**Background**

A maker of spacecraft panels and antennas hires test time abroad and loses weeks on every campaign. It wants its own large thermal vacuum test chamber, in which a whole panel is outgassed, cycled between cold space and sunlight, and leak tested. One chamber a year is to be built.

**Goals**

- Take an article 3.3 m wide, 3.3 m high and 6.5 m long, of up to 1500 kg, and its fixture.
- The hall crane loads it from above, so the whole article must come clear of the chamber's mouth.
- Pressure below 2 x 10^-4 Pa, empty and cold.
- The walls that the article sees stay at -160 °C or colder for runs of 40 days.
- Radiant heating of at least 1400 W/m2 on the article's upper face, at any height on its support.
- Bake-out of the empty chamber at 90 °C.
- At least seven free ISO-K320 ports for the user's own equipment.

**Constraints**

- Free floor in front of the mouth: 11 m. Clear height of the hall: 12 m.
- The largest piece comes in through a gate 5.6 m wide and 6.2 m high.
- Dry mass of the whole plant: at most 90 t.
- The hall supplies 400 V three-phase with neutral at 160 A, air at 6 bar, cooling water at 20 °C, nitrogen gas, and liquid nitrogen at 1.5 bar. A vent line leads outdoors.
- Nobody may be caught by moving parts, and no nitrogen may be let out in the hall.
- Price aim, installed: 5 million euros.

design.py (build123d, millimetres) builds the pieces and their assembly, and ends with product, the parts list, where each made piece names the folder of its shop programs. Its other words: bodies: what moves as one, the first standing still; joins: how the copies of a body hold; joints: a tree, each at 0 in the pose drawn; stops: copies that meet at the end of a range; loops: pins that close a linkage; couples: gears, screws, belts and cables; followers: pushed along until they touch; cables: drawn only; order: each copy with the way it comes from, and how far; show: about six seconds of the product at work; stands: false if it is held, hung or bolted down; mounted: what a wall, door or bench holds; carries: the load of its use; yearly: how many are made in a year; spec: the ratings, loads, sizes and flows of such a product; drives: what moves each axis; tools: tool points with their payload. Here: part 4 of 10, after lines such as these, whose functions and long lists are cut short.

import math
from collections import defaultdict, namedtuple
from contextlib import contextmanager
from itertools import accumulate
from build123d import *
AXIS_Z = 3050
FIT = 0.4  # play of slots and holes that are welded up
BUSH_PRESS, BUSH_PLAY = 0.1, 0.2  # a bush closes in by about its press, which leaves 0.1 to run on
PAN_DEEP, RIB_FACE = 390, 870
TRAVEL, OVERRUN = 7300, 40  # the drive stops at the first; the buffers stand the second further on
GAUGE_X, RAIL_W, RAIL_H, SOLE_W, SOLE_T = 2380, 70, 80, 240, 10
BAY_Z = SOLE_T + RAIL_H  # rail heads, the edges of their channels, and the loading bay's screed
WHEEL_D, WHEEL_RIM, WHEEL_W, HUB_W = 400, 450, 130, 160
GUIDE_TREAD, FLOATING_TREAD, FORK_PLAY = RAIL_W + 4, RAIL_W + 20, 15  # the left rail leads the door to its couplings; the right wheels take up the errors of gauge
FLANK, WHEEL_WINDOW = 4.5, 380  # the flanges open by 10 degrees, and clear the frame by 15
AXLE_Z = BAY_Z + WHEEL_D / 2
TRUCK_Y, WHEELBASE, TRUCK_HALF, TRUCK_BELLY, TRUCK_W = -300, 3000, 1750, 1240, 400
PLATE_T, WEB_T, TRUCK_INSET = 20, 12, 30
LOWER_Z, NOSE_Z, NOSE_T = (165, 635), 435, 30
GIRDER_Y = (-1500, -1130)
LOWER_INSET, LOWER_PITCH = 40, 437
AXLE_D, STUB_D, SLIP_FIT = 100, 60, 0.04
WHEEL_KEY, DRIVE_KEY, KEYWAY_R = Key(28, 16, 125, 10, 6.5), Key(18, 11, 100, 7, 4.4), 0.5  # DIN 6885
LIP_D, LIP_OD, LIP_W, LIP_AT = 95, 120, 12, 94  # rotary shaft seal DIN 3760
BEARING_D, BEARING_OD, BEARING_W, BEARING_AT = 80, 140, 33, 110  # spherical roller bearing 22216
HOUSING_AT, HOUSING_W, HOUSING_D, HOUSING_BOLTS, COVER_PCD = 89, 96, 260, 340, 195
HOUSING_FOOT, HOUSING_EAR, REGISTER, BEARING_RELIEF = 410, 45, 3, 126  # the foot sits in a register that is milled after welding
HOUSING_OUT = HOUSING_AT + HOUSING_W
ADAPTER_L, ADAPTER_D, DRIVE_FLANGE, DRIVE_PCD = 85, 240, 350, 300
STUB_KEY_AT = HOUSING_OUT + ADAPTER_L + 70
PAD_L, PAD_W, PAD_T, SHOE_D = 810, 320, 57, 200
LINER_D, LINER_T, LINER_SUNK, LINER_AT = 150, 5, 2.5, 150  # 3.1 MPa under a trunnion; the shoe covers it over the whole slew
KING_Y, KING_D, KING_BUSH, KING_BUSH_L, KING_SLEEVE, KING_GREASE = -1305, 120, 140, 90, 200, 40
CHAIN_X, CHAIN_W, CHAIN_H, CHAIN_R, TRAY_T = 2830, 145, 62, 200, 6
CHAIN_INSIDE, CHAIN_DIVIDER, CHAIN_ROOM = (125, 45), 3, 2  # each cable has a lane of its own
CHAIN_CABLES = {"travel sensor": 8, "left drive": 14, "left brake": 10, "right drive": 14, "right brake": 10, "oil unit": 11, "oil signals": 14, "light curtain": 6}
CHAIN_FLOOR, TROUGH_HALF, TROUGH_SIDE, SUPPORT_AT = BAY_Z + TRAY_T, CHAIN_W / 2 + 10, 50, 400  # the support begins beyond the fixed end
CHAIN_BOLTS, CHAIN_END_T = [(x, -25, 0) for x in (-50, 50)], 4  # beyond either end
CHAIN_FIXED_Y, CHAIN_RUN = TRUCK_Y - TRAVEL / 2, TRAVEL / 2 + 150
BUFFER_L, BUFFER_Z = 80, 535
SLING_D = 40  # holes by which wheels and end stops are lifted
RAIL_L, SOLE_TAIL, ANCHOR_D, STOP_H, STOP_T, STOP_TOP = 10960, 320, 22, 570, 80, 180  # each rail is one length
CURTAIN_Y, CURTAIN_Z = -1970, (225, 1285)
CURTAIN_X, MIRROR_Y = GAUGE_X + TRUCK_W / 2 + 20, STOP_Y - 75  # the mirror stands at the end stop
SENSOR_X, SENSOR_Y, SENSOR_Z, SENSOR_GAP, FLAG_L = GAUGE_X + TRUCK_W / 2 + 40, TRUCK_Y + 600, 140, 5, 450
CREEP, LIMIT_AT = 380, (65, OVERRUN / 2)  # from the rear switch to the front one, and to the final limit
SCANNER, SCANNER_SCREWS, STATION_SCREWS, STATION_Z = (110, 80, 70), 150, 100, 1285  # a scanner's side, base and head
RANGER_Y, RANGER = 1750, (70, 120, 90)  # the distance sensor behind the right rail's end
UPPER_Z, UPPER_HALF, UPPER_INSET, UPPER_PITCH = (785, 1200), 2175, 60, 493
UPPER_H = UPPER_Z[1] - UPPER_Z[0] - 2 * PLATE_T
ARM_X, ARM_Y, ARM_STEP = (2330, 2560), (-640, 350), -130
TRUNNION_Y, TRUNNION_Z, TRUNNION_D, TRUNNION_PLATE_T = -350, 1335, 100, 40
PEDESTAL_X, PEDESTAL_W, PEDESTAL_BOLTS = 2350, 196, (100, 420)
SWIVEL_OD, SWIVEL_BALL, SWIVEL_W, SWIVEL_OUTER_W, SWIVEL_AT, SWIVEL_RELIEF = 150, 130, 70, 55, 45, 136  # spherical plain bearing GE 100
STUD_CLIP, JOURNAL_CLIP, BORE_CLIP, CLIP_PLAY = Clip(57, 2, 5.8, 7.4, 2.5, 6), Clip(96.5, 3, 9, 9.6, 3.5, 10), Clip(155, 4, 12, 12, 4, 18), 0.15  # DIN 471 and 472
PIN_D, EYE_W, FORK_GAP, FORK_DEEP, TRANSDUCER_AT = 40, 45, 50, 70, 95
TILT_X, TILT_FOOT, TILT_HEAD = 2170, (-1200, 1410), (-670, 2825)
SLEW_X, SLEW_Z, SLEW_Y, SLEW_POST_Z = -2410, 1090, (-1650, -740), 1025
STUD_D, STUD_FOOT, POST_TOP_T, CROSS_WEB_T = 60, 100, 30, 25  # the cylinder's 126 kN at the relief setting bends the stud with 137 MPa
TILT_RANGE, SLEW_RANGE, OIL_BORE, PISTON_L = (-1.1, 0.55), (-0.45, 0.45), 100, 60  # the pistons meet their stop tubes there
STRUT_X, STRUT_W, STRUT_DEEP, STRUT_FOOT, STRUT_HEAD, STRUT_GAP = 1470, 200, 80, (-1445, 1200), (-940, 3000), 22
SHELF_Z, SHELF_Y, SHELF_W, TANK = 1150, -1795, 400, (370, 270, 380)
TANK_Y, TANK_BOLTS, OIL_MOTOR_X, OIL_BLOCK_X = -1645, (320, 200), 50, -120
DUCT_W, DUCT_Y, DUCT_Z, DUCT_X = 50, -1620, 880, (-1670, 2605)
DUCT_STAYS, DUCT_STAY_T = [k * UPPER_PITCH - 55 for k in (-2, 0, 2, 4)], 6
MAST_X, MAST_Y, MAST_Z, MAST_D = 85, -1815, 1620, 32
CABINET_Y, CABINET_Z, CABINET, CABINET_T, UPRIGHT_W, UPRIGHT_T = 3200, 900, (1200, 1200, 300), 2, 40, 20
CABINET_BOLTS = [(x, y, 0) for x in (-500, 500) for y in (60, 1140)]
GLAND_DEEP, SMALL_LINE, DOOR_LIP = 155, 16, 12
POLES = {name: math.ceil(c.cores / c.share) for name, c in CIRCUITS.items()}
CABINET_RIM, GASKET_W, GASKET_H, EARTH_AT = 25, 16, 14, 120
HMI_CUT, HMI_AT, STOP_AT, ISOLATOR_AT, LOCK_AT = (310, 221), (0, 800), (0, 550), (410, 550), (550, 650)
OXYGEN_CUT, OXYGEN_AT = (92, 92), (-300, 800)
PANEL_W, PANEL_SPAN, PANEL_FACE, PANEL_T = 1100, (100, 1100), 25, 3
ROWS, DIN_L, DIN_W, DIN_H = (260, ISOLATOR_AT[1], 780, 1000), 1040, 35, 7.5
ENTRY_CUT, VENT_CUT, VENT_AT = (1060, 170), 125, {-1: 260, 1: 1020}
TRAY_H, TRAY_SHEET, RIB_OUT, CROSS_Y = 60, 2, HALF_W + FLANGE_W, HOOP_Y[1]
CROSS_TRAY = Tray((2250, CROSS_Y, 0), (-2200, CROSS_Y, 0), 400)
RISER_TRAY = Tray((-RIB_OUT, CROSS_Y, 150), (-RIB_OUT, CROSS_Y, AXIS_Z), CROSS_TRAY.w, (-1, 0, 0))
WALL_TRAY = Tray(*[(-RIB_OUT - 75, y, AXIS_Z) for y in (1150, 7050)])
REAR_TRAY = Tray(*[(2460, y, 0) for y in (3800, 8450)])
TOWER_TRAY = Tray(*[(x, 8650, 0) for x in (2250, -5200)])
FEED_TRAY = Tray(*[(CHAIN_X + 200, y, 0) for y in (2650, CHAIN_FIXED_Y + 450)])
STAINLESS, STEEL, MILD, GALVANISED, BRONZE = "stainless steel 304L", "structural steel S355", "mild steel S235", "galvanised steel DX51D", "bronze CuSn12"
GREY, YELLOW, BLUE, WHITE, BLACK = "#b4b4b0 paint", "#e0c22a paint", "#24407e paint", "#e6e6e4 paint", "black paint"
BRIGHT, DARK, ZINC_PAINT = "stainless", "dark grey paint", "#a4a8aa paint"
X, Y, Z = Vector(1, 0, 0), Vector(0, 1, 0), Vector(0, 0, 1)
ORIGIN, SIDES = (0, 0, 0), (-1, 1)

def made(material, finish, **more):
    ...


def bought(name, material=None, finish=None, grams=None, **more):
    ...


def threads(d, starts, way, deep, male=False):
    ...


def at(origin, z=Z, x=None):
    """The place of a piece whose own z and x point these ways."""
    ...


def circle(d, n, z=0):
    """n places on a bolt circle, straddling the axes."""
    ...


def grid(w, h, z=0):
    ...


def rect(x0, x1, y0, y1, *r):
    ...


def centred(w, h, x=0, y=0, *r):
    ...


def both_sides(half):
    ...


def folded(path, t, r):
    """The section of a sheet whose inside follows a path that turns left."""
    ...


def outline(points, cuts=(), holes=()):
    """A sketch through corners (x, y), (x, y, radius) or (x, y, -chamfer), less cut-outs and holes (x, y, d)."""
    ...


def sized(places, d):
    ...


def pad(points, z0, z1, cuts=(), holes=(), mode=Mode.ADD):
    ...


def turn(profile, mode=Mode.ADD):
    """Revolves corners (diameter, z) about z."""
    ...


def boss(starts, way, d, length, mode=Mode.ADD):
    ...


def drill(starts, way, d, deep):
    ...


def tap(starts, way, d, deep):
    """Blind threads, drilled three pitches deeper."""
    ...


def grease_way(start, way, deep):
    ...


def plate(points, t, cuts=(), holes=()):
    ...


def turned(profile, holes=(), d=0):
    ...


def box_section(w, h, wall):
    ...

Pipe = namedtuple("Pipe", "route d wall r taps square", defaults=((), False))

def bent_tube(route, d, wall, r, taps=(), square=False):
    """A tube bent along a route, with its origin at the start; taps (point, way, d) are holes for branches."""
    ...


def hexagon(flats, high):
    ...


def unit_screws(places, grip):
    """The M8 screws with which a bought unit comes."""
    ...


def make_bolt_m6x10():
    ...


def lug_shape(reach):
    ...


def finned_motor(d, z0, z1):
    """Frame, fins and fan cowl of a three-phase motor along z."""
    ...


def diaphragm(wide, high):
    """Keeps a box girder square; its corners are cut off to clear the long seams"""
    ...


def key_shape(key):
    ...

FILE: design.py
def keyway(z, d, key):
    extrude(Plane((d / 2 - key.in_shaft, 0, z), x_dir=Z, z_dir=X) * key_shape(key), amount=d, dir=X, mode=Mode.SUBTRACT)


def parallel_key(key):
    with BuildPart() as piece:
        extrude(key_shape(key), amount=key.h, dir=Z)
    return piece.part


def flanged_wheel(between):
    tread, rim = between / 2, WHEEL_W / 2
    half = [(WHEEL_D, tread, 3), (WHEEL_RIM, tread + FLANK), (WHEEL_RIM, rim, -4), (330, rim), (310, 30, 8), (180, 30, 8), (160, HUB_W / 2), (AXLE_D, HUB_W / 2, -2)]
    with BuildPart() as wheel:
        turn(half + [(d, -z, *r) for d, z, *r in half[::-1]])
        pad(rect(0, AXLE_D / 2 + WHEEL_KEY.in_hub, -WHEEL_KEY.w / 2, WHEEL_KEY.w / 2, KEYWAY_R), -HUB_W, HUB_W, mode=Mode.SUBTRACT)
        drill(circle(245, 4, -30), Z, SLING_D, 60)
    return wheel.part


@made("alloy steel 42CrMo4", YELLOW)
def make_wheel():
    return flanged_wheel(GUIDE_TREAD)


@made("alloy steel 42CrMo4", YELLOW)
def make_floating_wheel():
    return flanged_wheel(FLOATING_TREAD)


def axle(stub):
    """The gear unit slides onto the stub by hand: the key carries its torque, and its flange holds it on."""
    end = BEARING_AT + BEARING_W + 4
    half = [(LIP_D, BEARING_AT - 3), (LIP_D - 2, BEARING_AT), (BEARING_D + 0.02, BEARING_AT), (BEARING_D + 0.02, end - 2), (BEARING_D - 3, end)]
    hub, collar = HUB_W / 2, HOUSING_AT - 2
    seat = [(LIP_D, -hub), (AXLE_D + 0.08, 6 - hub), (AXLE_D + 0.08, hub), (AXLE_D + 15, hub), (AXLE_D + 15, collar), (LIP_D, collar)]
    tail = [(STUB_D - SLIP_FIT, end), (STUB_D - SLIP_FIT, STUB_KEY_AT + 58), (STUB_D - 4, STUB_KEY_AT + 60), (0, STUB_KEY_AT + 60)] if stub else [(0, end)]
    with BuildPart() as shaft:
        turn([(0, -end)] + [(d, -z) for d, z in half[::-1]] + seat + half + tail)
        keyway(0, AXLE_D, WHEEL_KEY)
        if stub:
            keyway(STUB_KEY_AT, STUB_D, DRIVE_KEY)
    return shaft.part


@made("alloy steel 42CrMo4", "steel")
def make_drive_axle():
    return axle(stub=True)


@made("alloy steel 42CrMo4", "steel")
def make_idle_axle():
    return axle(stub=False)

@bought("parallel key DIN6885 A 28 x 16 x 125, steel C45", "steel C45", "steel", 420)
def make_wheel_key():
    return parallel_key(WHEEL_KEY)


@bought("parallel key DIN6885 A 18 x 11 x 100, steel C45", "steel C45", "steel", 150)
def make_drive_key():
    return parallel_key(DRIVE_KEY)


WHEEL_BEARING = "spherical roller bearing 22216, 80 x 140 x 33, 236 kN"


@bought(WHEEL_BEARING, "bearing steel 100Cr6", "ground steel", 820)
def make_bearing_outer_ring():
    return turned([(125, 0), (BEARING_OD, 0, -2), (BEARING_OD, BEARING_W, -2), (125, BEARING_W), (130, BEARING_W / 2)])


@bought(WHEEL_BEARING, "bearing steel 100Cr6", "ground steel", 1230)
def make_bearing_inner_ring():
    rollers = [(98, 3), (125.7, 3), (129.8, BEARING_W / 2), (125.7, BEARING_W - 3), (98, BEARING_W - 3)]
    return turned([(BEARING_D, 0), (98, 0), *rollers, (98, BEARING_W), (BEARING_D, BEARING_W)])


@bought("rotary shaft seal 95 x 120 x 12, DIN 3760 AS", "rubber NBR", "black rubber", 95)
def make_axle_seal():
    lip = [(LIP_D + 8, 2.5), (LIP_D + 8, 10), (LIP_D + 3, 10), (LIP_D - 0.6, 8), (LIP_D + 3, 3), (LIP_D + 1, 0)]
    return turned([(LIP_OD, 0, -0.8), (LIP_OD, LIP_W), (LIP_OD - 5, LIP_W), (LIP_OD - 5, 2.5), *lip])


BOX_FOOT, BOX_SHOULDER = NOSE_Z + REGISTER - AXLE_Z, BEARING_AT - HOUSING_AT
BOX_NIPPLE = (HOUSING_D / 2, 15, BOX_SHOULDER + BEARING_W / 2)  # feeds the groove in the bearing's outer ring


@made(STEEL, YELLOW)
def make_axle_box():
    r, ear = HOUSING_D / 2, NOSE_Z - AXLE_Z - HOUSING_EAR
    with BuildPart() as housing:
        pad(both_sides([(r, -r, r - 1), (r, ear, 10), (HOUSING_FOOT / 2, ear), (HOUSING_FOOT / 2, BOX_FOOT)]), 0, HOUSING_W, holes=[(0, 0, LIP_D + 1)])
        for d, floor in ((BEARING_OD, BOX_SHOULDER), (BEARING_RELIEF, BOX_SHOULDER - 4), (LIP_OD, LIP_AT - HOUSING_AT)):
            drill([(0, 0, floor)], Z, d, HOUSING_W)
        tap(circle(COVER_PCD, 4, HOUSING_W), -Z, 16, 32)
        drill([(s * HOUSING_BOLTS / 2, ear, HOUSING_W / 2) for s in SIDES], Y, 22, BOX_FOOT - ear)
        grease_way(BOX_NIPPLE, -X, r - BEARING_OD / 2 + 5)
    return housing.part


SPIGOT = HOUSING_OUT - BEARING_AT - BEARING_W - 0.2  # reaches to the bearing's outer ring
SPIGOT_PROFILE = [(BEARING_RELIEF, 0), (BEARING_RELIEF, -SPIGOT), (BEARING_OD - 0.1, -SPIGOT, -1.5), (BEARING_OD - 0.1, 0)]


@made(STEEL, YELLOW)
def make_axle_box_cover():
    return turned([(0, 0), *SPIGOT_PROFILE, (235, 0), (235, 13), (231, 15), (0, 15)], circle(COVER_PCD, 4), 17.5)


@made(STEEL, YELLOW)
def make_drive_adapter():
    with BuildPart() as adapter:
        turn([(STUB_D + 12, 0), *SPIGOT_PROFILE, (ADAPTER_D, 0), (ADAPTER_D, ADAPTER_L - 20, -6), (DRIVE_FLANGE, ADAPTER_L - 20), (DRIVE_FLANGE, ADAPTER_L), (STUB_D + 12, ADAPTER_L)])
        drill(circle(COVER_PCD, 4) + circle(DRIVE_PCD, 8), Z, 17.5, ADAPTER_L)
        drill(circle(COVER_PCD, 4, 25), Z, 26, ADAPTER_L)
        drill([(0, 0, ADAPTER_L)], -Z, 250, 6)  # pilot for the gear unit
    return adapter.part


GEAR_MOTOR = "compound helical gear motor with brake, 400 V 0.37 kW, 720:1, 1.9 rpm, 1500 N m, flange 350, hollow shaft 60"
MOTOR_RISE = 25


@bought(GEAR_MOTOR, "cast iron", BLUE, 190000, threads=threads(16, circle(DRIVE_PCD, 8), Z, 24))
def make_gear_motor_case():
    with BuildPart() as case:
        turn([(0, -5), (249.9, -5), (249.9, 0), (DRIVE_FLANGE, 0), (DRIVE_FLANGE, 24), (270, 24), (270, 60), (0, 60)])
        pad(both_sides([(165, -DRIVE_FLANGE / 2, 110), (165, 150, 30), (120, 205)]), 60, 330)  # main gear unit
        pad(rect(-105, 105, 205, 218), 85, 305)  # inspection lid
        boss([(x, 218, z) for x in (-90, 0, 90) for z in (100, 290)], Y, 15, 6)  # its screws
        pad(rect(-70, 70, 218, 219), 170, 270)  # rating plate
        for y in range(-20, 121, 35):
            pad(centred(346, 10, 0, y), 75, 230)  # cooling ribs
        with Locations((0, MOTOR_RISE, 0)):
            add(gear_motor_input())
        drill([(0, 0, -5)], Z, 95.2, 205)
        drill([(0, 0, 69.8)], Z, 131, 100.4)
        drill(circle(DRIVE_PCD, 8), Z, 16, 24)
    return case.part


def gear_motor_input():
    """Adapter, first gear unit, motor and brake."""
    with BuildPart() as train:
        turn([(0, 330), (290, 330), (290, 355), (220, 365), (220, 430), (300, 430), (300, 465), (170, 465), (170, 500), (0, 500)])
        boss(circle(260, 6, 420), Z, 20, 55)
        pad(centred(180, 195, 0, -5, 40), 500, 660)
        turn(rect(0, 160, 660, 700))
        finned_motor(135, 700, 1010)
        pad(rect(-45, 45, 50, 118, 8), 915, 1000)  # terminal box
        pad(centred(139, 46), 745, 810)  # rating plates
    return train.part


@bought(GEAR_MOTOR, "steel", "steel", 8000)
def make_gear_motor_shaft():
    with BuildPart() as sleeve:
        turn(rect(STUB_D, 95, 0, 199.8))
        turn(rect(95, 130, 70, 170))  # the output wheel's hub, between the unit's bearings
        pad(rect(0, STUB_D / 2 + 4.4, -9, 9), 0, 200, mode=Mode.SUBTRACT)
    return sleeve.part


# ======== Upper frame

UPPER_PLAN = both_sides([(UPPER_HALF, GIRDER_Y[0]), (UPPER_HALF, -1420), (2260, -1335), (2260, ARM_Y[0], 30), (ARM_X[1], ARM_Y[0]), (ARM_X[1], ARM_Y[1]),
                         (ARM_X[0], ARM_Y[1]), (ARM_X[0], ARM_STEP, 30), (2030, ARM_STEP), (2030, -750), (1620, GIRDER_Y[1])])
PEDESTAL_HOLES = [(PEDESTAL_X + PEDESTAL_W / 2 + x, TRUNNION_Y + y) for x, y, _ in grid(*PEDESTAL_BOLTS)]
ARM_INSET, ARM_STATION = 20, UPPER_H - 100


@made(STEEL, YELLOW)
def make_upper_top_plate():
    return plate(UPPER_PLAN, PLATE_T, holes=[(0, KING_Y, KING_SLEEVE + FIT)] + sized(both_sides(PEDESTAL_HOLES), 20))


@made(STEEL, YELLOW)
def make_upper_bottom_plate():
    return plate(UPPER_PLAN, PLATE_T, holes=[(0, KING_Y, KING_SLEEVE + FIT)])


@made(STEEL, YELLOW)
def make_upper_girder_web():
    return plate(rect(WEB_T - UPPER_HALF, UPPER_HALF - WEB_T, 0, UPPER_H), WEB_T)


@made(STEEL, YELLOW)
def make_upper_side_web():
    return plate(rect(GIRDER_Y[0], ARM_STEP - ARM_INSET, 0, UPPER_H), WEB_T)


@made(STEEL, YELLOW)
def make_arm_cross_web():
    return plate(rect(UPPER_HALF, ARM_X[1], 0, UPPER_H), CROSS_WEB_T)


@made(STEEL, YELLOW)
def make_arm_web():
    return plate(rect(ARM_Y[0] + ARM_INSET + CROSS_WEB_T, ARM_Y[1] - WEB_T, 0, UPPER_H), WEB_T)


@made(STEEL, YELLOW)
def make_arm_end_plate():
    return plate(rect(*ARM_X, 0, UPPER_H), WEB_T, holes=[(sum(ARM_X) / 2, ARM_STATION + s * STATION_SCREWS / 2, 8) for s in SIDES])


@made(STEEL, YELLOW)
def make_upper_diaphragm():
    return diaphragm(GIRDER_Y[1] - GIRDER_Y[0] - UPPER_INSET - LOWER_INSET - 2 * WEB_T, UPPER_H)


@made(STEEL, YELLOW)
def make_upper_stiffener():
    return plate(rect(0, UPPER_INSET - 5, 0, UPPER_H), WEB_T)


@made(STEEL, YELLOW)
def make_king_sleeve():
    high = UPPER_Z[1] - UPPER_Z[0] + 20
    return turned([(KING_BUSH - 10, high), (KING_BUSH - 10, KING_BUSH_L), (KING_BUSH, KING_BUSH_L), (KING_BUSH, 0), (KING_SLEEVE, 0), (KING_SLEEVE, high)])


@made(BRONZE, "bronze")
def make_king_bush():
    return turned([(KING_D, 0, -1.5), (KING_BUSH + BUSH_PRESS, 0), (KING_BUSH + BUSH_PRESS, KING_BUSH_L - 3), (KING_BUSH - 2, KING_BUSH_L), (KING_D, KING_BUSH_L, -1.5)])


@made(STAINLESS, BRIGHT)
def make_slide_shoe():
    """Its bare, lapped face looks down, so that no grit settles on it"""
    return turned(rect(0, SHOE_D, 0, UPPER_Z[0] - LOWER_Z[1] - PAD_T + LINER_SUNK - LINER_T))


@made("PTFE slideway liner", "dark grey plastic")
def make_slide_liner():
    return turned(rect(0, LINER_D, 0, LINER_T))


STRUT_WAY = Vector(0, *STRUT_HEAD) - Vector(0, *STRUT_FOOT)


@made(STEEL, YELLOW)
def make_strut():
    level = Plane(at(ORIGIN, STRUT_WAY)).to_local_coords(Z)
    with BuildPart() as strut:
        extrude(Pos(0, 0, -STRUT_DEEP) * box_section(STRUT_W, STRUT_DEEP, 6), amount=STRUT_WAY.length + 2 * STRUT_DEEP, dir=Z)
        split(bisect_by=Plane(ORIGIN, z_dir=level), keep=Keep.TOP)
        split(bisect_by=Plane(Z * STRUT_WAY.length, z_dir=level), keep=Keep.BOTTOM)
    return strut.part


@made(STEEL, YELLOW)
def make_strut_cap():
    return plate(rect(-STRUT_W / 2, STRUT_W / 2, -42, -RIB_FACE - STRUT_HEAD[0] - STRUT_GAP, 10), 15)  # props the door while its cylinders are out; their stroke ends 6 short of it


def fork(shape, cheek):
    """A block that is slotted for a cylinder's eye."""
    with BuildPart() as block:
        pad(shape, 0, FORK_GAP + 2 * cheek, holes=[(0, 0, PIN_D)])
        pad(centred(200, 2 * FORK_DEEP), cheek, cheek + FORK_GAP, mode=Mode.SUBTRACT)
    return block.part


@made(STEEL, YELLOW)
def make_tilt_clevis():
    return fork(both_sides([(90, UPPER_Z[1] - TILT_FOOT[1]), (90, -30), (35, 50, 30)]), 50)


PEDESTAL_TOP = 100
SWIVEL_SEAT = (SWIVEL_AT - SWIVEL_OUTER_W / 2, SWIVEL_AT + SWIVEL_OUTER_W / 2)
PEDESTAL_GROOVE = rect(SWIVEL_RELIEF, BORE_CLIP.groove, SWIVEL_SEAT[0] - BORE_CLIP.t - CLIP_PLAY, SWIVEL_SEAT[0])


@made(STEEL, YELLOW)
def make_trunnion_pedestal():
    foot = UPPER_Z[1] - TRUNNION_Z
    with BuildPart() as pedestal:
        pad(both_sides([(250, foot), (250, foot + 50), (165, foot + 50, 10), (165, 50), (115, PEDESTAL_TOP)]), 0, PEDESTAL_W, holes=[(0, 0, SWIVEL_RELIEF)])
        drill([ORIGIN], Z, SWIVEL_OD, SWIVEL_SEAT[1])
        turn(PEDESTAL_GROOVE, Mode.SUBTRACT)
        drill([(y, foot, PEDESTAL_W / 2 + x) for x, y, _ in grid(*PEDESTAL_BOLTS)], Y, 22, 50)
        tap([(0, PEDESTAL_TOP, PEDESTAL_W / 2 + 15)], -Y, 12, 22)  # for an eye bolt
    return pedestal.part


TILT_BEARING = "spherical plain bearing GE 100 UK-2RS, ISO 12240-1, 100 x 150 x 70, PTFE fabric, sealed, 1700 kN"


@bought(TILT_BEARING, "bearing steel 100Cr6", "ground steel", 2200)
def make_tilt_bearing_outer_ring():
    with BuildPart() as ring:
        turn(rect(SWIVEL_OD - 50, SWIVEL_OD, -SWIVEL_OUTER_W / 2, SWIVEL_OUTER_W / 2, -1))
        Sphere(SWIVEL_BALL / 2 + 0.05, mode=Mode.SUBTRACT)
    return ring.part


@bought(TILT_BEARING, "bearing steel 100Cr6", "chrome", 2200)
def make_tilt_bearing_inner_ring():
    with BuildPart() as ring:
        turn(rect(TRUNNION_D, SWIVEL_OD, -SWIVEL_W / 2, SWIVEL_W / 2))
        Sphere(SWIVEL_BALL / 2, mode=Mode.INTERSECT)
    return ring.part


@made(STEEL, YELLOW)
def make_slew_lug():
    return fork(lug_shape(ARM_Y[0] + ARM_INSET - SLEW_Y[1]), 25)


# ======== Hydraulics. A cylinder lies along x, its pins along z


def pin_spans(foot, head, axis, limits):
    """A cylinder's least length between its pins, its length as it stands, and its greatest."""
    return sorted(round(((Vector(head) - axis.position).rotate(Axis(ORIGIN, axis.direction), angle) + axis.position - Vector(foot)).length, 2) for angle in (0, *limits))


def stroke(spans):
    return [span - spans[1] for span in spans[::2]]


TILT_SPANS = pin_spans((0, *TILT_FOOT), (0, *TILT_HEAD), Axis((0, TRUNNION_Y, TRUNNION_Z), X), TILT_RANGE)
SLEW_SPANS = pin_spans(*[(SLEW_X, y, 0) for y in SLEW_Y], Axis((0, KING_Y, 0), Z), SLEW_RANGE)


def cylinder_eye(way, d=PIN_D):
    r = d / 2 + 20
    pad([(-r * way, -r, r - 1), (50 * way, -r), (50 * way, r), (-r * way, r, r - 1)], -EYE_W / 2, EYE_W / 2)
    half = [(d, EYE_W / 2 - 2), (d + 4, EYE_W / 2), (0, EYE_W / 2)]
    turn([(size, -z) for size, z in half[::-1]] + half, Mode.SUBTRACT)


def oil_barrel(d, length, rod, rod_length, spans, eye=PIN_D):
    """Stop tubes fill the bore on both sides of the piston. They take the oil's whole force inside the cylinder, and hold the door if the oil is lost."""
    with BuildPart() as barrel:
        cylinder_eye(1, eye)
        boss([(45, 0, 0)], X, EYE_W, 35)
        boss([(75, 0, 0)], X, d, length - 75)
        boss([(length - 90, 0, 0)], X, d + 10, 90)  # gland
        boss([(130, 0, 0), (length - 130, 0, 0)], Y, 36, d / 2 + 20)  # G 1/2 ports
        boss([(TRANSDUCER_AT, 0, 0)], Y, 16, d / 2 + 20)  # the position transducer's plug
        pad(rect(260, 360, 0, d / 2 + 30), -25, 25)  # the block with the two counterbalance valves
        boss([(235, d / 2 + 14, 0)], X, 22, 150)
        drill([(110, 0, 0)], X, rod + 0.2, length)
        drill([(spans[0] - rod_length - 0.05, 0, 0)], X, OIL_BORE, PISTON_L + spans[2] - spans[0] + 0.1)
    return barrel.part


def oil_rod(d, length):
    with BuildPart() as rod:
        cylinder_eye(-1)
        boss([(-45, 0, 0)], -X, EYE_W, 35)
        boss([(-75, 0, 0)], -X, d, length - 75)
        boss([(-length, 0, 0)], X, OIL_BORE - 0.2, PISTON_L)
    return rod.part


TILT_CYLINDER = "hydraulic cylinder 100/63, long barrel with stop tubes, stroke 24, spherical eyes for 40 mm pins, counterbalance valves on both ports that relieve at 170 bar, position transducer, 180 bar"
SLEW_CYLINDER = "hydraulic cylinder 100/56, long barrel with stop tubes, stroke 38, spherical eyes of 60 and 40, counterbalance valves on both ports that relieve at 170 bar, position transducer, 180 bar"
TILT_BARREL, SLEW_BARREL, TILT_ROD, SLEW_ROD = 980, 710, (63, 990), (56, 690)


@bought(TILT_CYLINDER, "steel", BLACK, 34000)
def make_tilt_cylinder_barrel():
    return oil_barrel(120, TILT_BARREL, *TILT_ROD, TILT_SPANS)


@bought(TILT_CYLINDER, "steel, hard chromed", "chrome", 29000)
def make_tilt_cylinder_rod():
    return oil_rod(*TILT_ROD)


@bought(SLEW_CYLINDER, "steel", BLACK, 21700)
def make_slew_cylinder_barrel():
    return oil_barrel(115, SLEW_BARREL, *SLEW_ROD, SLEW_SPANS, STUD_D)


@bought(SLEW_CYLINDER, "steel, hard chromed", "chrome", 18100)
def make_slew_cylinder_rod():
    return oil_rod(*SLEW_ROD)


# Speed is metered in: each regulator lies in its valve's pressure port and the return is free, so a cylinder sees only what its load asks, and 160 bar on its stops.
# Should one tilt cylinder drive the other through the door, that one's counterbalance valve relieves.
POWER_UNIT = "hydraulic power unit 35 l, gear pump 4 l/min, 160 bar, relief, three 4/3 valves 24 V with meter-in regulators of 0.7, 0.7 and 2 l/min, float valve, motor 400 V 1.5 kW"
MOTOR_BOLTS, BLOCK_BOLTS, OIL_FILLER = circle(178, 4), grid(74, 65), (155, 100)
LID_HOLES = [(x + dx, y, TANK[2]) for dx, bolts in ((OIL_MOTOR_X, MOTOR_BOLTS), (OIL_BLOCK_X, BLOCK_BOLTS)) for x, y, _ in bolts]


@bought(POWER_UNIT, "steel", BLACK, 24000, threads=threads(12, grid(*TANK_BOLTS), Z, 19) + threads(8, LID_HOLES, -Z, 8))
def make_oil_tank():
    w, deep, high = TANK
    with BuildPart() as tank:
        pad(centred(w, deep, 0, 0, 12), 0, high - 8)
        pad(centred(w + 10, deep + 10, 0, 0, 12), high - 8, high)
        pad(centred(w - 6, deep - 6, 0, 0, 9), 18, high - 8, mode=Mode.SUBTRACT)
        boss([(OIL_MOTOR_X, 0, high - 8)], -Z, 90, 170)  # submerged gear pump
        boss([(OIL_MOTOR_X, 0, high - 170)], -Z, 40, 160)  # suction strainer
        boss([(OIL_FILLER[0], OIL_FILLER[1], high)], Z, 50, 35)  # filler with breather
        boss([(OIL_FILLER[0], -OIL_FILLER[1], high)], Z, 30, 35)  # level and temperature switch
        boss([(OIL_FILLER[0], -OIL_FILLER[1], high)], -Z, 12, 220)
        boss([(OIL_BLOCK_X, 0, high - 8)], -Z, 70, 190)  # return filter
        boss(grid(*TANK_BOLTS), Z, 28, 24)
        drill(grid(*TANK_BOLTS), Z, 12, 19)
        drill(LID_HOLES, -Z, 8, 8)
    return tank.part


@bought(POWER_UNIT, "aluminium", BLUE, 15000, threads=threads(8, MOTOR_BOLTS, -Z, 8, male=True))
def make_oil_pump_motor():
    with BuildPart() as motor:
        finned_motor(180, 0, 310)
        pad(rect(-125, -70, -45, 45, 6), 110, 200)
        unit_screws(MOTOR_BOLTS, 12)
    return motor.part


@bought(POWER_UNIT, "steel", "zinc steel", 9000, threads=threads(8, BLOCK_BOLTS, -Z, 8, male=True))
def make_oil_valve_block():
    with BuildPart() as block:
        pad(centred(90, 200), 0, 45)
        for y in (-65, 0, 65):
            pad(centred(54, 48, 0, y), 45, 66)  # the regulator in the pressure port: 0.1 degrees a second with the rod going out, 0.17 at most going in
            pad(centred(50, 46, 0, y), 66, 110)
            boss([(-62, y, 88)], X, 40, 124)  # solenoids
        boss([(-45, -65, 22)], -X, 36, 55)  # the float valve pilots the counterbalance valves open
        unit_screws(BLOCK_BOLTS, 45)
    return block.part


@made(STEEL, YELLOW)
def make_tank_shelf():
    return plate(rect(-SHELF_W / 2, SHELF_W / 2, SHELF_Y - TANK_Y, GIRDER_Y[0] + UPPER_INSET - TANK_Y), 10, holes=sized(grid(*TANK_BOLTS), 13.5))


@made(STEEL, YELLOW)
def make_shelf_gusset():
    return plate([(0, 0), (0, -260), (40, -260), (330, -30), (330, 0)], WEB_T)


# ======== Electrics on the carriage

DUCT = [(DUCT_X[0], DUCT_Y, DUCT_Z), (DUCT_X[1], DUCT_Y, DUCT_Z), (DUCT_X[1], DUCT_Y, LOWER_Z[1] + 15)]
MAST = [(MAST_X, DUCT_Y - DUCT_W / 2 + 3, DUCT_Z), (MAST_X, MAST_Y, DUCT_Z), (MAST_X, MAST_Y, MAST_Z + 12)]
DUCT_WALL, DUCT_TAPS, DUCT_TAP_D = 2.5, (1100, 1290), 32  # where the right motor's cables leave
CABLE_DUCT = Pipe(DUCT, DUCT_W, DUCT_WALL, 150, [((MAST_X, DUCT_Y, DUCT_Z), -Y, MAST_D)] + [((x, DUCT_Y, DUCT_Z), -Z, DUCT_TAP_D) for x in DUCT_TAPS], square=True)
CONDUIT = Pipe(MAST, MAST_D, 3, 80)


@made(MILD, ZINC_PAINT)
def make_cable_duct():
    return bent_tube(*CABLE_DUCT)


@bought("rubber grommet 26 / 32 for 2.5 wall", "rubber EPDM", "#8a8c8e rubber", 3)
def make_duct_grommet():
    lip, bore, rim = 2, DUCT_TAP_D - 6, DUCT_TAP_D + 3
    return turned([(bore, -lip), (rim, -lip, -1), (rim, 0), (DUCT_TAP_D, 0), (DUCT_TAP_D, DUCT_WALL), (rim, DUCT_WALL), (rim, DUCT_WALL + lip, -1), (bore, DUCT_WALL + lip)])


@bought("self-adhesive rubber edge trim for 2.5 wall, 190 long", "rubber EPDM", "#8a8c8e rubber", 8)
def make_duct_edge_trim():
    lip, bore = 1.5, DUCT_W - 2 * DUCT_WALL
    with BuildPart() as trim:
        pad(centred(DUCT_W + 2 * lip, DUCT_W + 2 * lip, 0, 0, lip), -8, lip, [centred(bore - 2 * lip, bore - 2 * lip)])
        pad(centred(DUCT_W, DUCT_W), -8, 0, [centred(bore, bore)], mode=Mode.SUBTRACT)
    return trim.part


@made(STEEL, YELLOW)
def make_duct_bracket():
    return plate(both_sides([(20, DUCT_Y - DUCT_W / 2), (45, GIRDER_Y[0] + UPPER_INSET)]), DUCT_STAY_T)


@made(MILD, ZINC_PAINT)
def make_conduit():
    return bent_tube(*CONDUIT)


BOX_GLANDS, BOX_GLAND_BACK = (40, 64, 88), 30  # a small gland for each signal lead, behind the two large ones


@bought("junction box 215 x 165 x 90, IP65, with 32 terminals, eight glands and a sealed clamp hub for plain conduit of 32", "PC", "white plastic", 1400)
def make_junction_box():
    """It is pushed straight onto the conduit, and its hub's pinch screw is tightened from the side."""
    with BuildPart() as box:
        pad(centred(209, 159, 0, 79.5, 8), -45, 25)
        pad(centred(215, 165, 0, 79.5, 10), 25, 45)  # lid
        pad(rect(-100, 100, 12, 155), -41, 41, mode=Mode.SUBTRACT)
        pad(centred(150, 42, 0, 90), -41, 0)  # terminals
        boss([(s * 60, 0, 0) for s in SIDES], -Y, 26, 28)  # glands
        boss([(s * x, 0, -BOX_GLAND_BACK) for s in SIDES for x in BOX_GLANDS], -Y, 15, 28)
        boss([ORIGIN], -Y, MAST_D + 10, 24)  # hub
        pad(rect(-8, 8, -24, -10), 0, 32)  # its ears
        boss([(-13, -17, 26)], X, 8, 26)  # pinch screw
        pad(rect(-1, 1, -24, -6), 0, 21.5, mode=Mode.SUBTRACT)
        drill([(0, -24, 0)], Y, MAST_D, 36)
        drill([(x, y + 79.5, 45) for x, y, _ in grid(190, 140)], -Z, 9, 2)
    return box.part


CURTAIN_H, CURTAIN_HOLES = CURTAIN_Z[1] - CURTAIN_Z[0], 1030
CURTAIN_SCREWS = [(0, s * CURTAIN_HOLES / 2, 3) for s in SIDES]
CURTAIN_THREADS = threads(6, CURTAIN_SCREWS, -Z, 10, male=True)
LIGHT_CURTAIN = "light curtain bar, sender and receiver in one, four beams, 1000 high, range 8 m, type 4, 24 V, with two M6 screws"


@made(STEEL, YELLOW)
def make_curtain_post():
    with BuildPart() as post:
        extrude(box_section(40, 100, 6), amount=CURTAIN_H, dir=Z)
        drill([(0, -25, (CURTAIN_H + s * CURTAIN_HOLES) / 2) for s in SIDES], X, 6, 20)
    return post.part


@made(STEEL, YELLOW)
def make_curtain_arm():
    return plate(rect(GAUGE_X + STOP_T / 2 - CURTAIN_X, -20, -40, 40), 25)


def curtain_housing():
    screw = make_bolt_m6x10()
    with BuildPart() as bar:  # its back lies on z = 0, its window faces -x
        pad(centred(26, CURTAIN_H), 0, 3)
        with Locations(*CURTAIN_SCREWS):
            add(screw)
        pad(centred(50, 1010), 3, 58)
        pad(rect(-25, -23, -500, 500), 16, 50, mode=Mode.SUBTRACT)
    return bar.part


@bought(LIGHT_CURTAIN, "aluminium", YELLOW, 1800, threads=CURTAIN_THREADS)
def make_light_curtain_bar():
    return curtain_housing()


@bought("passive deflecting mirror for four beams, 1000 high, with two M6 screws", "aluminium", YELLOW, 1600, threads=CURTAIN_THREADS)
def make_curtain_mirror():
    return curtain_housing()


@bought(LIGHT_CURTAIN, "acrylic", "#3a0c0c plastic", 80)
def make_light_curtain_window():
    return plate(rect(-25, -23, -500, 500), 34)


LASER_SCANNER = "safety laser scanner, type 3, 275 degrees, protective field 9 m, 128 field sets, 24 V, with its {} and two M8 screws"
SCANNER_HOLES, STATION_PLACES = [(s * SCANNER_SCREWS / 2, 0, 0) for s in SIDES], [(0, s * STATION_SCREWS / 2, 0) for s in SIDES]


def scanner():
    """Base and optics head; the field lies square to z."""
    side, base, head = SCANNER
    with BuildPart() as unit:
        pad(centred(side, side, 0, 0, 20), 0, base)
        turn([(0, base), (0.7 * side, base), (0.95 * side, base + head - 12), (0.95 * side, base + head, 4), (0, base + head)])
    return unit.part


def scanner_foot():
    pad(centred(SCANNER_SCREWS + 24, 50, 0, 0, 8), 0, 8)
    unit_screws(SCANNER_HOLES, 8)


@bought(LASER_SCANNER.format("foot"), "aluminium", YELLOW, 1900, threads=threads(8, SCANNER_HOLES, -Z, 8, male=True))
def make_end_scanner():
    with BuildPart() as unit:
        scanner_foot()
        add(Pos(0, 0, 8) * scanner())
    return unit.part


GAP_SCANNER = Pos(SCANNER_SCREWS / 2 + 12, 0, 8) * Rot(0, -45, 0) * Pos(90, 0, 0)  # it hangs level from the flange's slanted edge


@bought(LASER_SCANNER.format("45 degree bracket"), "aluminium", YELLOW, 2100, threads=threads(8, SCANNER_HOLES, -Z, 8, male=True))
def make_gap_scanner():
    with BuildPart() as unit:
        scanner_foot()
        add(GAP_SCANNER * Pos(0, 0, -6) * plate(rect(-94, SCANNER[0] / 2, -25, 25), 6))
        add(GAP_SCANNER * scanner())
    return unit.part


@bought("safety laser distance sensor, PL d, 0.1 to 20 m, 24 V, on its floor stand, with reflecting foil", "aluminium", YELLOW, 5200)
def make_position_sensor():
    """It looks along -y at the right truck's rear nose plate, and knows the carriage's place over the whole travel"""
    w, length, high = RANGER
    with BuildPart() as sensor:
        pad(centred(160, 160, 0, 0, 10), 0, 10, holes=sized(grid(120, 120), 11))  # for M10 anchors
        pad(centred(50, 50, 0, 0, 5), 0, BUFFER_Z)
        pad(centred(w, length, 0, 0, 6), BUFFER_Z - high / 2, BUFFER_Z + high / 2)
        boss([(0, -length / 2, BUFFER_Z)], -Y, 44, 8)  # lens
    return sensor.part


@bought("emergency stop station with reset key, 2 NC and 1 NO, IP65, with two M8 screws", "PC", "red plastic", 300, threads=threads(8, STATION_PLACES, -Z, 8, male=True))
def make_stop_station():
    with BuildPart() as station:
        pad(centred(30, STATION_SCREWS + 20, 0, 0, 8), 0, 4)
        pad(centred(56, 80, 0, 0, 6), 0, 55)
        add(Pos(0, 16, 55) * turned([(0, 0), (30, 0), (30, 18), (40, 20), (40, 32, 6), (0, 32)]))
        boss([(0, -22, 55)], Z, 24, 12)  # key switch
        unit_screws(STATION_PLACES, 4)
    return station.part


CHAIN_TOP = CHAIN_FLOOR + 2 * CHAIN_R + CHAIN_H
LANE_EDGES = accumulate((d + CHAIN_ROOM + CHAIN_DIVIDER for d in CHAIN_CABLES.values()), initial=0.5 - CHAIN_INSIDE[0] / 2)
CHAIN_LANES = {circuit: edge + (d + CHAIN_ROOM) / 2 for (circuit, d), edge in zip(CHAIN_CABLES.items(), LANE_EDGES)}


def chain_trough(y0, y1, floor, nose, holes=()):
    """A trough along y. The ends of its floor are folded down over the nose's radius, into legs that are anchored on the slab and cast into the screed."""
    t, r, foot = TRAY_T, 8, 70
    with BuildPart() as piece:
        sides = folded(both_sides([(-TROUGH_HALF, floor + TROUGH_SIDE), (-TROUGH_HALF, floor)]), t, r)
        extrude(Plane.XZ.offset(-y0) * outline(sides), amount=y1 - y0, dir=Y)
        for y, s in ((y0, -1), (y1, 1)):
            out = nose + t + 30
            leg = [(0, floor - t), (out - t, floor - t, nose), (out - t, 0, r + t), (out + foot, 0), (out + foot, t), (out, t, r), (out, floor, nose + t), (0, floor)]
            extrude(Plane(along(0, y, 0, s)) * outline(leg), amount=CHAIN_W / 2, both=True)
            drill([(x, y + s * (out + 45), 0) for x, _, _ in CHAIN_BOLTS], Z, 11, t)  # for M10 anchors
        if holes:
            drill([(x, y, floor) for x, y, _ in holes], -Z, 6, t)
    return piece.part


@made(MILD, "zinc steel")
def make_chain_tray():
    """It lies on the screed, under the lower run."""
    return chain_trough(-60, TRAVEL / 2 + 450, CHAIN_FLOOR, 8, CHAIN_BOLTS)


@made(MILD, "zinc steel")
def make_chain_support():
    """It carries and guides the upper run over the outer half of the travel, which leaves it 2.3 m to span at most"""
    return chain_trough(-TRAVEL / 2 - 100, -SUPPORT_AT, CHAIN_TOP - CHAIN_H - 5, 40)


@bought("drag chain 45 x 125 inside, R 200, with seven dividers, travel 7340, self-supporting over 3 m with 1.5 kg/m", "pa6 glass filled", "black plastic", 11500)
def make_drag_chain():
    run, high, bar = CHAIN_RUN, 2 * CHAIN_R + CHAIN_H, (CHAIN_H - CHAIN_INSIDE[1]) / 2
    lanes = [(bar, CHAIN_LANES[circuit], (d + CHAIN_ROOM) / 2, Mode.SUBTRACT) for circuit, d in CHAIN_CABLES.items()]
    with BuildPart() as chain:  # along x from its fixed end
        for inset, middle, half, mode in [(0, 0, CHAIN_W / 2, Mode.ADD), *lanes]:
            inner = [(0, CHAIN_H - inset), (run + CHAIN_R + inset, CHAIN_H - inset), (run + CHAIN_R + inset, high - CHAIN_H + inset), (TRAVEL / 2, high - CHAIN_H + inset)]
            pad(folded(inner, CHAIN_H - 2 * inset, CHAIN_R - CHAIN_H / 2 + inset - 1), middle - half, middle + half, mode=mode)
        with Locations(*[(x, CHAIN_H, 0) for x in range(56, int(run), 112)]):
            Box(70, 2 * (CHAIN_H - bar), CHAIN_INSIDE[0], mode=Mode.SUBTRACT)  # between the cross bars
        pad(rect(-50, 0, 0, CHAIN_END_T), -CHAIN_W / 2, CHAIN_W / 2)
        drill([(y, 0, x) for x, y, _ in CHAIN_BOLTS], Y, 6.5, CHAIN_END_T)
    return chain.part


@bought("moving-end bracket for a drag chain 45 x 125", "steel", "zinc steel", 470)
def make_chain_end_bracket():
    half = CHAIN_W / 2 + 0.5
    with BuildPart() as bracket:  # its cheeks take the last link
        pad(rect(-half - 3, half + 3, -50, -2), -CHAIN_END_T, 0, holes=sized(CHAIN_BOLTS, 6.5))
        for s in SIDES:
            pad(rect(s * half, s * (half + 3), -50, 35), 2 - CHAIN_H, 0)
    return bracket.part


@made(STEEL, YELLOW)
def make_tow_arm():
    return plate(rect(GAUGE_X + TRUCK_W / 2 - TRUCK_INSET - CHAIN_X, CHAIN_W / 2, -100, 0), 10, holes=sized(CHAIN_BOLTS, 6))


@made(STEEL, YELLOW)
def make_sensor_bracket():
    x, y = LIMIT_AT
    root = GAUGE_X + TRUCK_W / 2 - SENSOR_X
    shape = [(root, -CREEP - 30), (30, -CREEP - 30, 10), (30, -40, 10), (x + 30, -40, 10), (x + 30, y + 30, 10), (root, y + 30)]
    return plate(shape, 12, holes=sized([(0, 0), (0, -CREEP), LIMIT_AT], 30))


@bought("proximity switch M30 x 1.5 with lock nut, 10 mm, PNP 24 V", "brass, nickel plated", "nickel", 160, threads=threads(30, [ORIGIN], Z, 37, male=True))
def make_travel_sensor():
    with BuildPart() as sensor:
        turn([(0, 0), (30, 0), (30, 60), (12, 60), (12, 70), (0, 70)])
        pad([p[:2] for p in circle(41.5, 6)], 37, 42)
    return sensor.part


@bought("safety proximity switch M30 x 1.5 with lock nut, 10 mm, two outputs that open over metal, 24 V", "brass, nickel plated", "nickel", 180, threads=threads(30, [ORIGIN], Z, 37, male=True))
def make_limit_sensor():
    return make_travel_sensor()


def flag(reach):
    edge, top = GAUGE_X + SOLE_W / 2 - SENSOR_X + 6, SENSOR_Z - SENSOR_GAP - 6
    return plate(folded([(reach + 25, top), (edge, top), (edge, 0)], 6, 8), FLAG_L)


@made(MILD, "grey paint")
def make_travel_flag():
    """The leading switch comes over a flag and slows the carriage; the trailing one stops it. Their order tells the ends apart."""
    return flag(0)


@made(MILD, "grey paint")
def make_end_flag():
    """At the open end the flag also reaches under the final limit, which cuts the drives half way to the buffers."""
    return flag(LIMIT_AT[0])


# ======== Cable trays. Each runs along z and is open toward +y


def tray_place(tray):
    way = Vector(tray.end) - Vector(tray.start)
    return at(tray.start, way, Vector(tray.up).cross(way.normalized()))


def bought_tray(tray, material, finish):
    length = math.dist(tray.start, tray.end)
    return bought(f"cable tray IEC 61537, {tray.w} x {TRAY_H}, run of {length / 1000:g} m", material, finish, round(0.0078 * TRAY_SHEET * (tray.w + 2 * TRAY_H) * length, -2))


def cable_tray(tray, mouth=None):
    """The holes take anchors and cable ties; the riser's cables come up through the mouth."""
    half, length = tray.w / 2 - TRAY_SHEET, round(math.dist(tray.start, tray.end))
    with BuildPart() as piece:
        pad(folded(both_sides([(-half, TRAY_H), (-half, TRAY_SHEET)]), TRAY_SHEET, TRAY_SHEET), 0, length)
        drill([(s * (half - 20), 0, z) for s in SIDES for z in range(100, length, 600)], Y, 9, TRAY_SHEET)
        if mouth:
            extrude(Plane.ZX * outline(centred(RISER_TRAY.w + 10, TRAY_H - 20, mouth, TRAY_H / 2 - half, 8)), amount=TRAY_SHEET, dir=Y, mode=Mode.SUBTRACT)
    return piece.part


@bought_tray(CROSS_TRAY, GALVANISED, "zinc steel")
def make_cross_tray():
    return cable_tray(CROSS_TRAY)


@bought_tray(RISER_TRAY, "stainless steel 304", BRIGHT)
def make_riser_tray():
    return cable_tray(RISER_TRAY)


@bought_tray(WALL_TRAY, "stainless steel 304", BRIGHT)
def make_wall_tray():
    return cable_tray(WALL_TRAY, CROSS_Y - WALL_TRAY.start[1])


@bought_tray(REAR_TRAY, GALVANISED, "zinc steel")
def make_rear_tray():
    return cable_tray(REAR_TRAY)


@bought_tray(TOWER_TRAY, GALVANISED, "zinc steel")
def make_tower_tray():
    return cable_tray(TOWER_TRAY)


@bought(f"floor trunking with lid, {FEED_TRAY.w} x {BAY_Z}, run of {math.dist(*FEED_TRAY[:2]) / 1000:g} m", GALVANISED, "zinc steel", 45000)
def make_feed_tray():
    """Its lid lies flush with the screed."""
    with BuildPart() as trunking:
        extrude(Pos(0, BAY_Z / 2) * box_section(FEED_TRAY.w, BAY_Z, TRAY_SHEET), amount=math.dist(*FEED_TRAY[:2]), dir=Z)
    return trunking.part

# ======== Control cabinet. x across, y up, z out from its back


@made("steel DC01", WHITE)
def make_cabinet_body():
    w, high, deep = CABINET
    with BuildPart() as body:
        path = both_sides([(CABINET_RIM - w / 2, deep - CABINET_T), (CABINET_T - w / 2, deep - CABINET_T), (CABINET_T - w / 2, CABINET_T)])
        extrude(Plane.XZ * outline(folded(path, CABINET_T, CABINET_T)), amount=high, dir=Y)
        drill(CABINET_BOLTS, Z, 13.5, CABINET_T)
        with Locations(*[(s * w / 2, y, deep / 2) for s, y in VENT_AT.items()]):
            Box(10, VENT_CUT, VENT_CUT, mode=Mode.SUBTRACT)
    return body.part


def cabinet_end(cuts=()):
    """Its front edge is folded in between the body's rims, to meet the door's seal."""
    w, _, deep = CABINET
    half, root = w / 2 - CABINET_RIM - FIT, deep - 4 * CABINET_T
    with BuildPart() as end:
        pad(rect(-w / 2, w / 2, 0, deep), 0, CABINET_T, [rect(-half - CABINET_T, half + CABINET_T, root, deep), *cuts])
        rim = folded([(deep - CABINET_T, -CABINET_RIM), (deep - CABINET_T, 0), (root, 0)], CABINET_T, CABINET_T)
        extrude(Plane.YZ * outline(rim), amount=half, both=True)
    return end.part


@made("steel DC01", WHITE)
def make_cabinet_roof():
    return cabinet_end()


@made("steel DC01", WHITE)
def make_cabinet_floor():
    return cabinet_end([centred(*ENTRY_CUT, 0, GLAND_DEEP)])


@made("steel DC01", WHITE)
def make_cabinet_door():
    w, high, deep = CABINET
    with BuildPart() as door:
        for plane, across, length in ((Plane.XZ, w, high), (Plane.YZ, high, w)):
            path = both_sides([(across / 2 - CABINET_T, deep + 1), (across / 2 - CABINET_T, deep + DOOR_LIP)])
            extrude(Pos(0, high / 2) * (plane * outline(folded(path, CABINET_T, CABINET_T))), amount=length / 2 - 3 * CABINET_T, both=True)
        for cut, place in ((HMI_CUT, HMI_AT), (OXYGEN_CUT, OXYGEN_AT)):
            pad(centred(*cut, *place), deep, deep + 2 * DOOR_LIP, mode=Mode.SUBTRACT)
        drill([(*p, deep) for p in (STOP_AT, ISOLATOR_AT, LOCK_AT)], Z, 22.3, 2 * DOOR_LIP)
    return door.part


HINGE = "weld-on lift-off hinge 16 x 100"


@bought(HINGE, MILD, WHITE, 90)
def make_hinge_pin_half():
    with BuildPart() as half:
        turn([(0, -50), (16, -50, 6), (16, 0), (8.9, 0), (8.9, 35), (0, 35)])
        pad(rect(4, 8, 1, 16), -44, -1)  # welding fin
    return half.part


@bought(HINGE, MILD, WHITE, 60)
def make_hinge_socket_half():
    with BuildPart() as half:
        turn([(9, 0), (16, 0), (16, 50, 6), (0, 50), (0, 37), (9, 37)])
        pad(rect(5, 8, -16, -1), 1, 44)
    return half.part


@made(STAINLESS, GREY)
def make_cabinet_upright():
    return plate(rect(-UPRIGHT_W / 2, UPRIGHT_W / 2, 0, AXIS_Z + 80 - CABINET_Z), UPRIGHT_T, holes=[(0, p[1], 12) for p in CABINET_BOLTS[:2]])


def snap_in(w, high, deep):
    """The body of a unit that goes through a cut-out in the cabinet's sheet, and its catches."""
    pad(centred(w - 0.4, high - 0.4), -deep, 0)
    for s in SIDES:
        barb = both_sides([(high / 2 + 0.5, -CABINET_T), (high / 2 - 0.2, -CABINET_T - 5)])
        extrude(Plane.YZ.offset(s * w / 3) * outline(barb), amount=6, both=True)


@bought("touch panel 12 inch with spring latches, 24 V 12 W", "ABS", "black plastic", 1700)
def make_touch_panel():
    with BuildPart() as panel:
        snap_in(*HMI_CUT, 60)
        pad(centred(330, 245, 0, 0, 4), 0, 6)
        pad(centred(261, 163), 5, 6, mode=Mode.SUBTRACT)  # screen
    return panel.part


@bought("room oxygen monitor 96 x 96 with a second, remote channel, sounder, alarm contact and spring latches, 24 V 3 W", "ABS", "dark grey plastic", 350)
def make_oxygen_monitor():
    with BuildPart() as monitor:
        snap_in(*OXYGEN_CUT, 60)
        pad(centred(96, 96, 0, 0, 2), 0, 8)
        pad(centred(70, 30, 0, 20), 7, 8, mode=Mode.SUBTRACT)  # display
        boss([(0, -22, 8)], Z, 26, 10)  # cell
    return monitor.part


def air_grille(deep):
    with BuildPart() as grille:
        snap_in(VENT_CUT, VENT_CUT, deep)
        drill([ORIGIN], -Z, 115, deep)
        pad(centred(150, 150, 0, 0, 5), 0, 10, [centred(110, 7, 0, 14 * k) for k in range(-3, 4)])
    return grille.part


@bought("snap-in filter fan 150, 24 V 5 W, 65 m3/h", "ABS", "light grey plastic", 600)
def make_filter_fan():
    return air_grille(65)


@bought("snap-in outlet filter 150", "ABS", "light grey plastic", 150)
def make_outlet_filter():
    return air_grille(20)


@bought("snap-in cable entry plate 1060 x 170, with a sealing and gripping gland of its own size for each line", "PA6", "black plastic", 3900)
def make_cable_entry():
    with BuildPart() as entry:
        snap_in(*ENTRY_CUT, 12)
        pad(centred(ENTRY_CUT[0] + 16, ENTRY_CUT[1] + 16, 0, 0, 5), 0, 5)
        for d in sorted(set(GLANDS.values())):
            places = [(x, z - GLAND_DEEP, -12) for (x, z), size in GLANDS.items() if size == d]
            boss(places, Z, d + 11, 35)
            drill(places, Z, d, 35)
    return entry.part


LOCK = "quarter-turn lock 22 mm with clamp collar, double-bit insert and cam"
CAM_AT = DOOR_LIP + 2 * CABINET_T  # the cam turns in behind the body's rim


@bought(LOCK, "zinc", "chrome", 50)
def make_lock_housing():
    return turned([(12, -CAM_AT + 0.1), (22, -CAM_AT + 0.1), (22, 0), (28, 0), (26, 5), (16, 5), (16, -8), (12, -8)])


@bought(LOCK, "zinc", "chrome", 11, threads=threads(6, [(0, 0, -CAM_AT)], Z, 10))
def make_lock_plug():
    with BuildPart() as plug:
        turn([(0, 10 - CAM_AT), (6, 10 - CAM_AT), (6, -CAM_AT), (11.9, -CAM_AT), (11.9, -8), (15.8, -8), (15.8, -4), (0, -4)])
        pad(centred(13, 3), -4, 3)
    return plug.part


@bought(LOCK, "steel", "zinc steel", 30, threads=threads(6, [(0, 0, -CAM_AT)], Z, 8, male=True))
def make_lock_cam():
    with BuildPart() as cam:
        ramps = outline(both_sides([(13, -CAM_AT - 4), (13, -CAM_AT - 3), (4, -CAM_AT)]))  # they draw the door onto its seal
        extrude(Plane.YZ.offset(-10) * ramps, amount=52, dir=X)
        extrude(Plane.XZ * outline([(33, -CAM_AT), (42, -CAM_AT - 3), (42, -CAM_AT)]), amount=13, both=True, mode=Mode.SUBTRACT)
        turn([(0, -CAM_AT - 8), (10, -CAM_AT - 8), (10, -CAM_AT - 2), (6, -CAM_AT - 2), (6, 8 - CAM_AT), (0, 8 - CAM_AT)])  # its screw
    return cam.part


@bought("self-adhesive hollow door seal 16 x 14, EPDM, 4.7 m", "rubber EPDM", "black rubber", 390)
def make_cabinet_seal():
    w, high = (size - 5 * CABINET_T for size in CABINET[:2])
    return plate(centred(w, high, 0, 0, 20), GASKET_H, [centred(w - 2 * GASKET_W, high - 2 * GASKET_W, 0, 0, 20 - GASKET_W)])


@bought("weld-on earth stud M6 x 16 with contact disc, toothed washer and nut", MILD, "copper plated steel", 14)
def make_earth_stud():
    with BuildPart() as stud:
        turn([(0, 0), (25, 0), (25, 2), (14, 2), (14, 3.5), (6, 3.5), (6, 16), (0, 16)])
        hexagon(10, 9)
    return stud.part


@made(GALVANISED, "zinc steel")
def make_mounting_plate():
    with BuildPart() as piece:
        path = both_sides([(PANEL_W / 2, CABINET_T), (PANEL_W / 2, PANEL_FACE - PANEL_T)])
        extrude(Pos(0, PANEL_SPAN[0]) * (Plane.XZ * outline(folded(path, PANEL_T, PANEL_T))), amount=PANEL_SPAN[1] - PANEL_SPAN[0], dir=Y)
    return piece.part


@bought("top-hat rail EN 60715 35 x 7.5, 1040 long", "steel", "zinc steel", 350)
def make_din_rail():
    with BuildPart() as piece:
        shape = both_sides([(12.5, 1), (12.5, DIN_H), (DIN_W / 2, DIN_H), (DIN_W / 2, DIN_H - 1), (13.5, DIN_H - 1), (13.5, 0)])
        extrude(Plane.YZ * outline(shape), amount=DIN_L / 2, both=True)
    return piece.part


def rail_case(w, high, deep, nose, poles, entry):
    """Shoulders, front, wire entries and the catch for the rail, whose face is z = 0."""
    pad(centred(w, high), -5.5, 0.7 * deep)
    pad(centred(w, nose), 0, deep)
    pad(centred(w, DIN_W - 1.2), -5.5, 0, mode=Mode.SUBTRACT)
    pad(centred(w, DIN_W + 0.2), -1.1, 0, mode=Mode.SUBTRACT)
    with Locations((0, 0, WIRE_AT)):
        with GridLocations(w / poles, high, poles, 2):
            Box(min(0.6 * w / poles, entry + 6), 16, entry, mode=Mode.SUBTRACT)


Device = namedtuple("Device", "w high deep nose poles entry", defaults=(8,))
WIRE_AT, MAINS_ENTRY, MODULE, CONTACTORS, CONTACTOR_W = 18, 18, 17.8, 9, 55
BREAKERS = [3] * 10 + [2] * 3  # their poles; each turbopump lies between a phase of its own and the neutral
BREAKER_AT = list(accumulate(BREAKERS, initial=0))
FEED_POLES = [BREAKER_AT[-1] + 2 * k for k in range(4)]
DEVICES = {
    "Isolator": Device(220, 130, 90, 60, 5, MAINS_ENTRY),
    "Breaker bank": Device(MODULE * (FEED_POLES[-1] + 2), 85, 68, 45, FEED_POLES[-1] + 2),
    "Contactor bank": Device(CONTACTOR_W * CONTACTORS, 114, 130, 68, 3 * CONTACTORS),
    "Lamp controller": Device(420, 160, 190, 130, 15),
    "Inverter": Device(105, 143, 158, 100, 6),
    "Power supply": Device(85, 125, 128, 110, 4),
    "Safety relay": Device(135, 100, 115, 70, 12),
    "Controller": Device(340, 100, 75, 60, 34),
    "Terminal strip": Device(10 * sum(POLES.values()), 55, 48, 20, sum(POLES.values())),
    "Air valve island": Device(280, 110, 80, 70, 20),
    "Air dump valve": Device(70, 110, 80, 70, 2, 16),
}


def device(name):
    with BuildPart() as case:
        rail_case(*DEVICES[name])
    return case.part
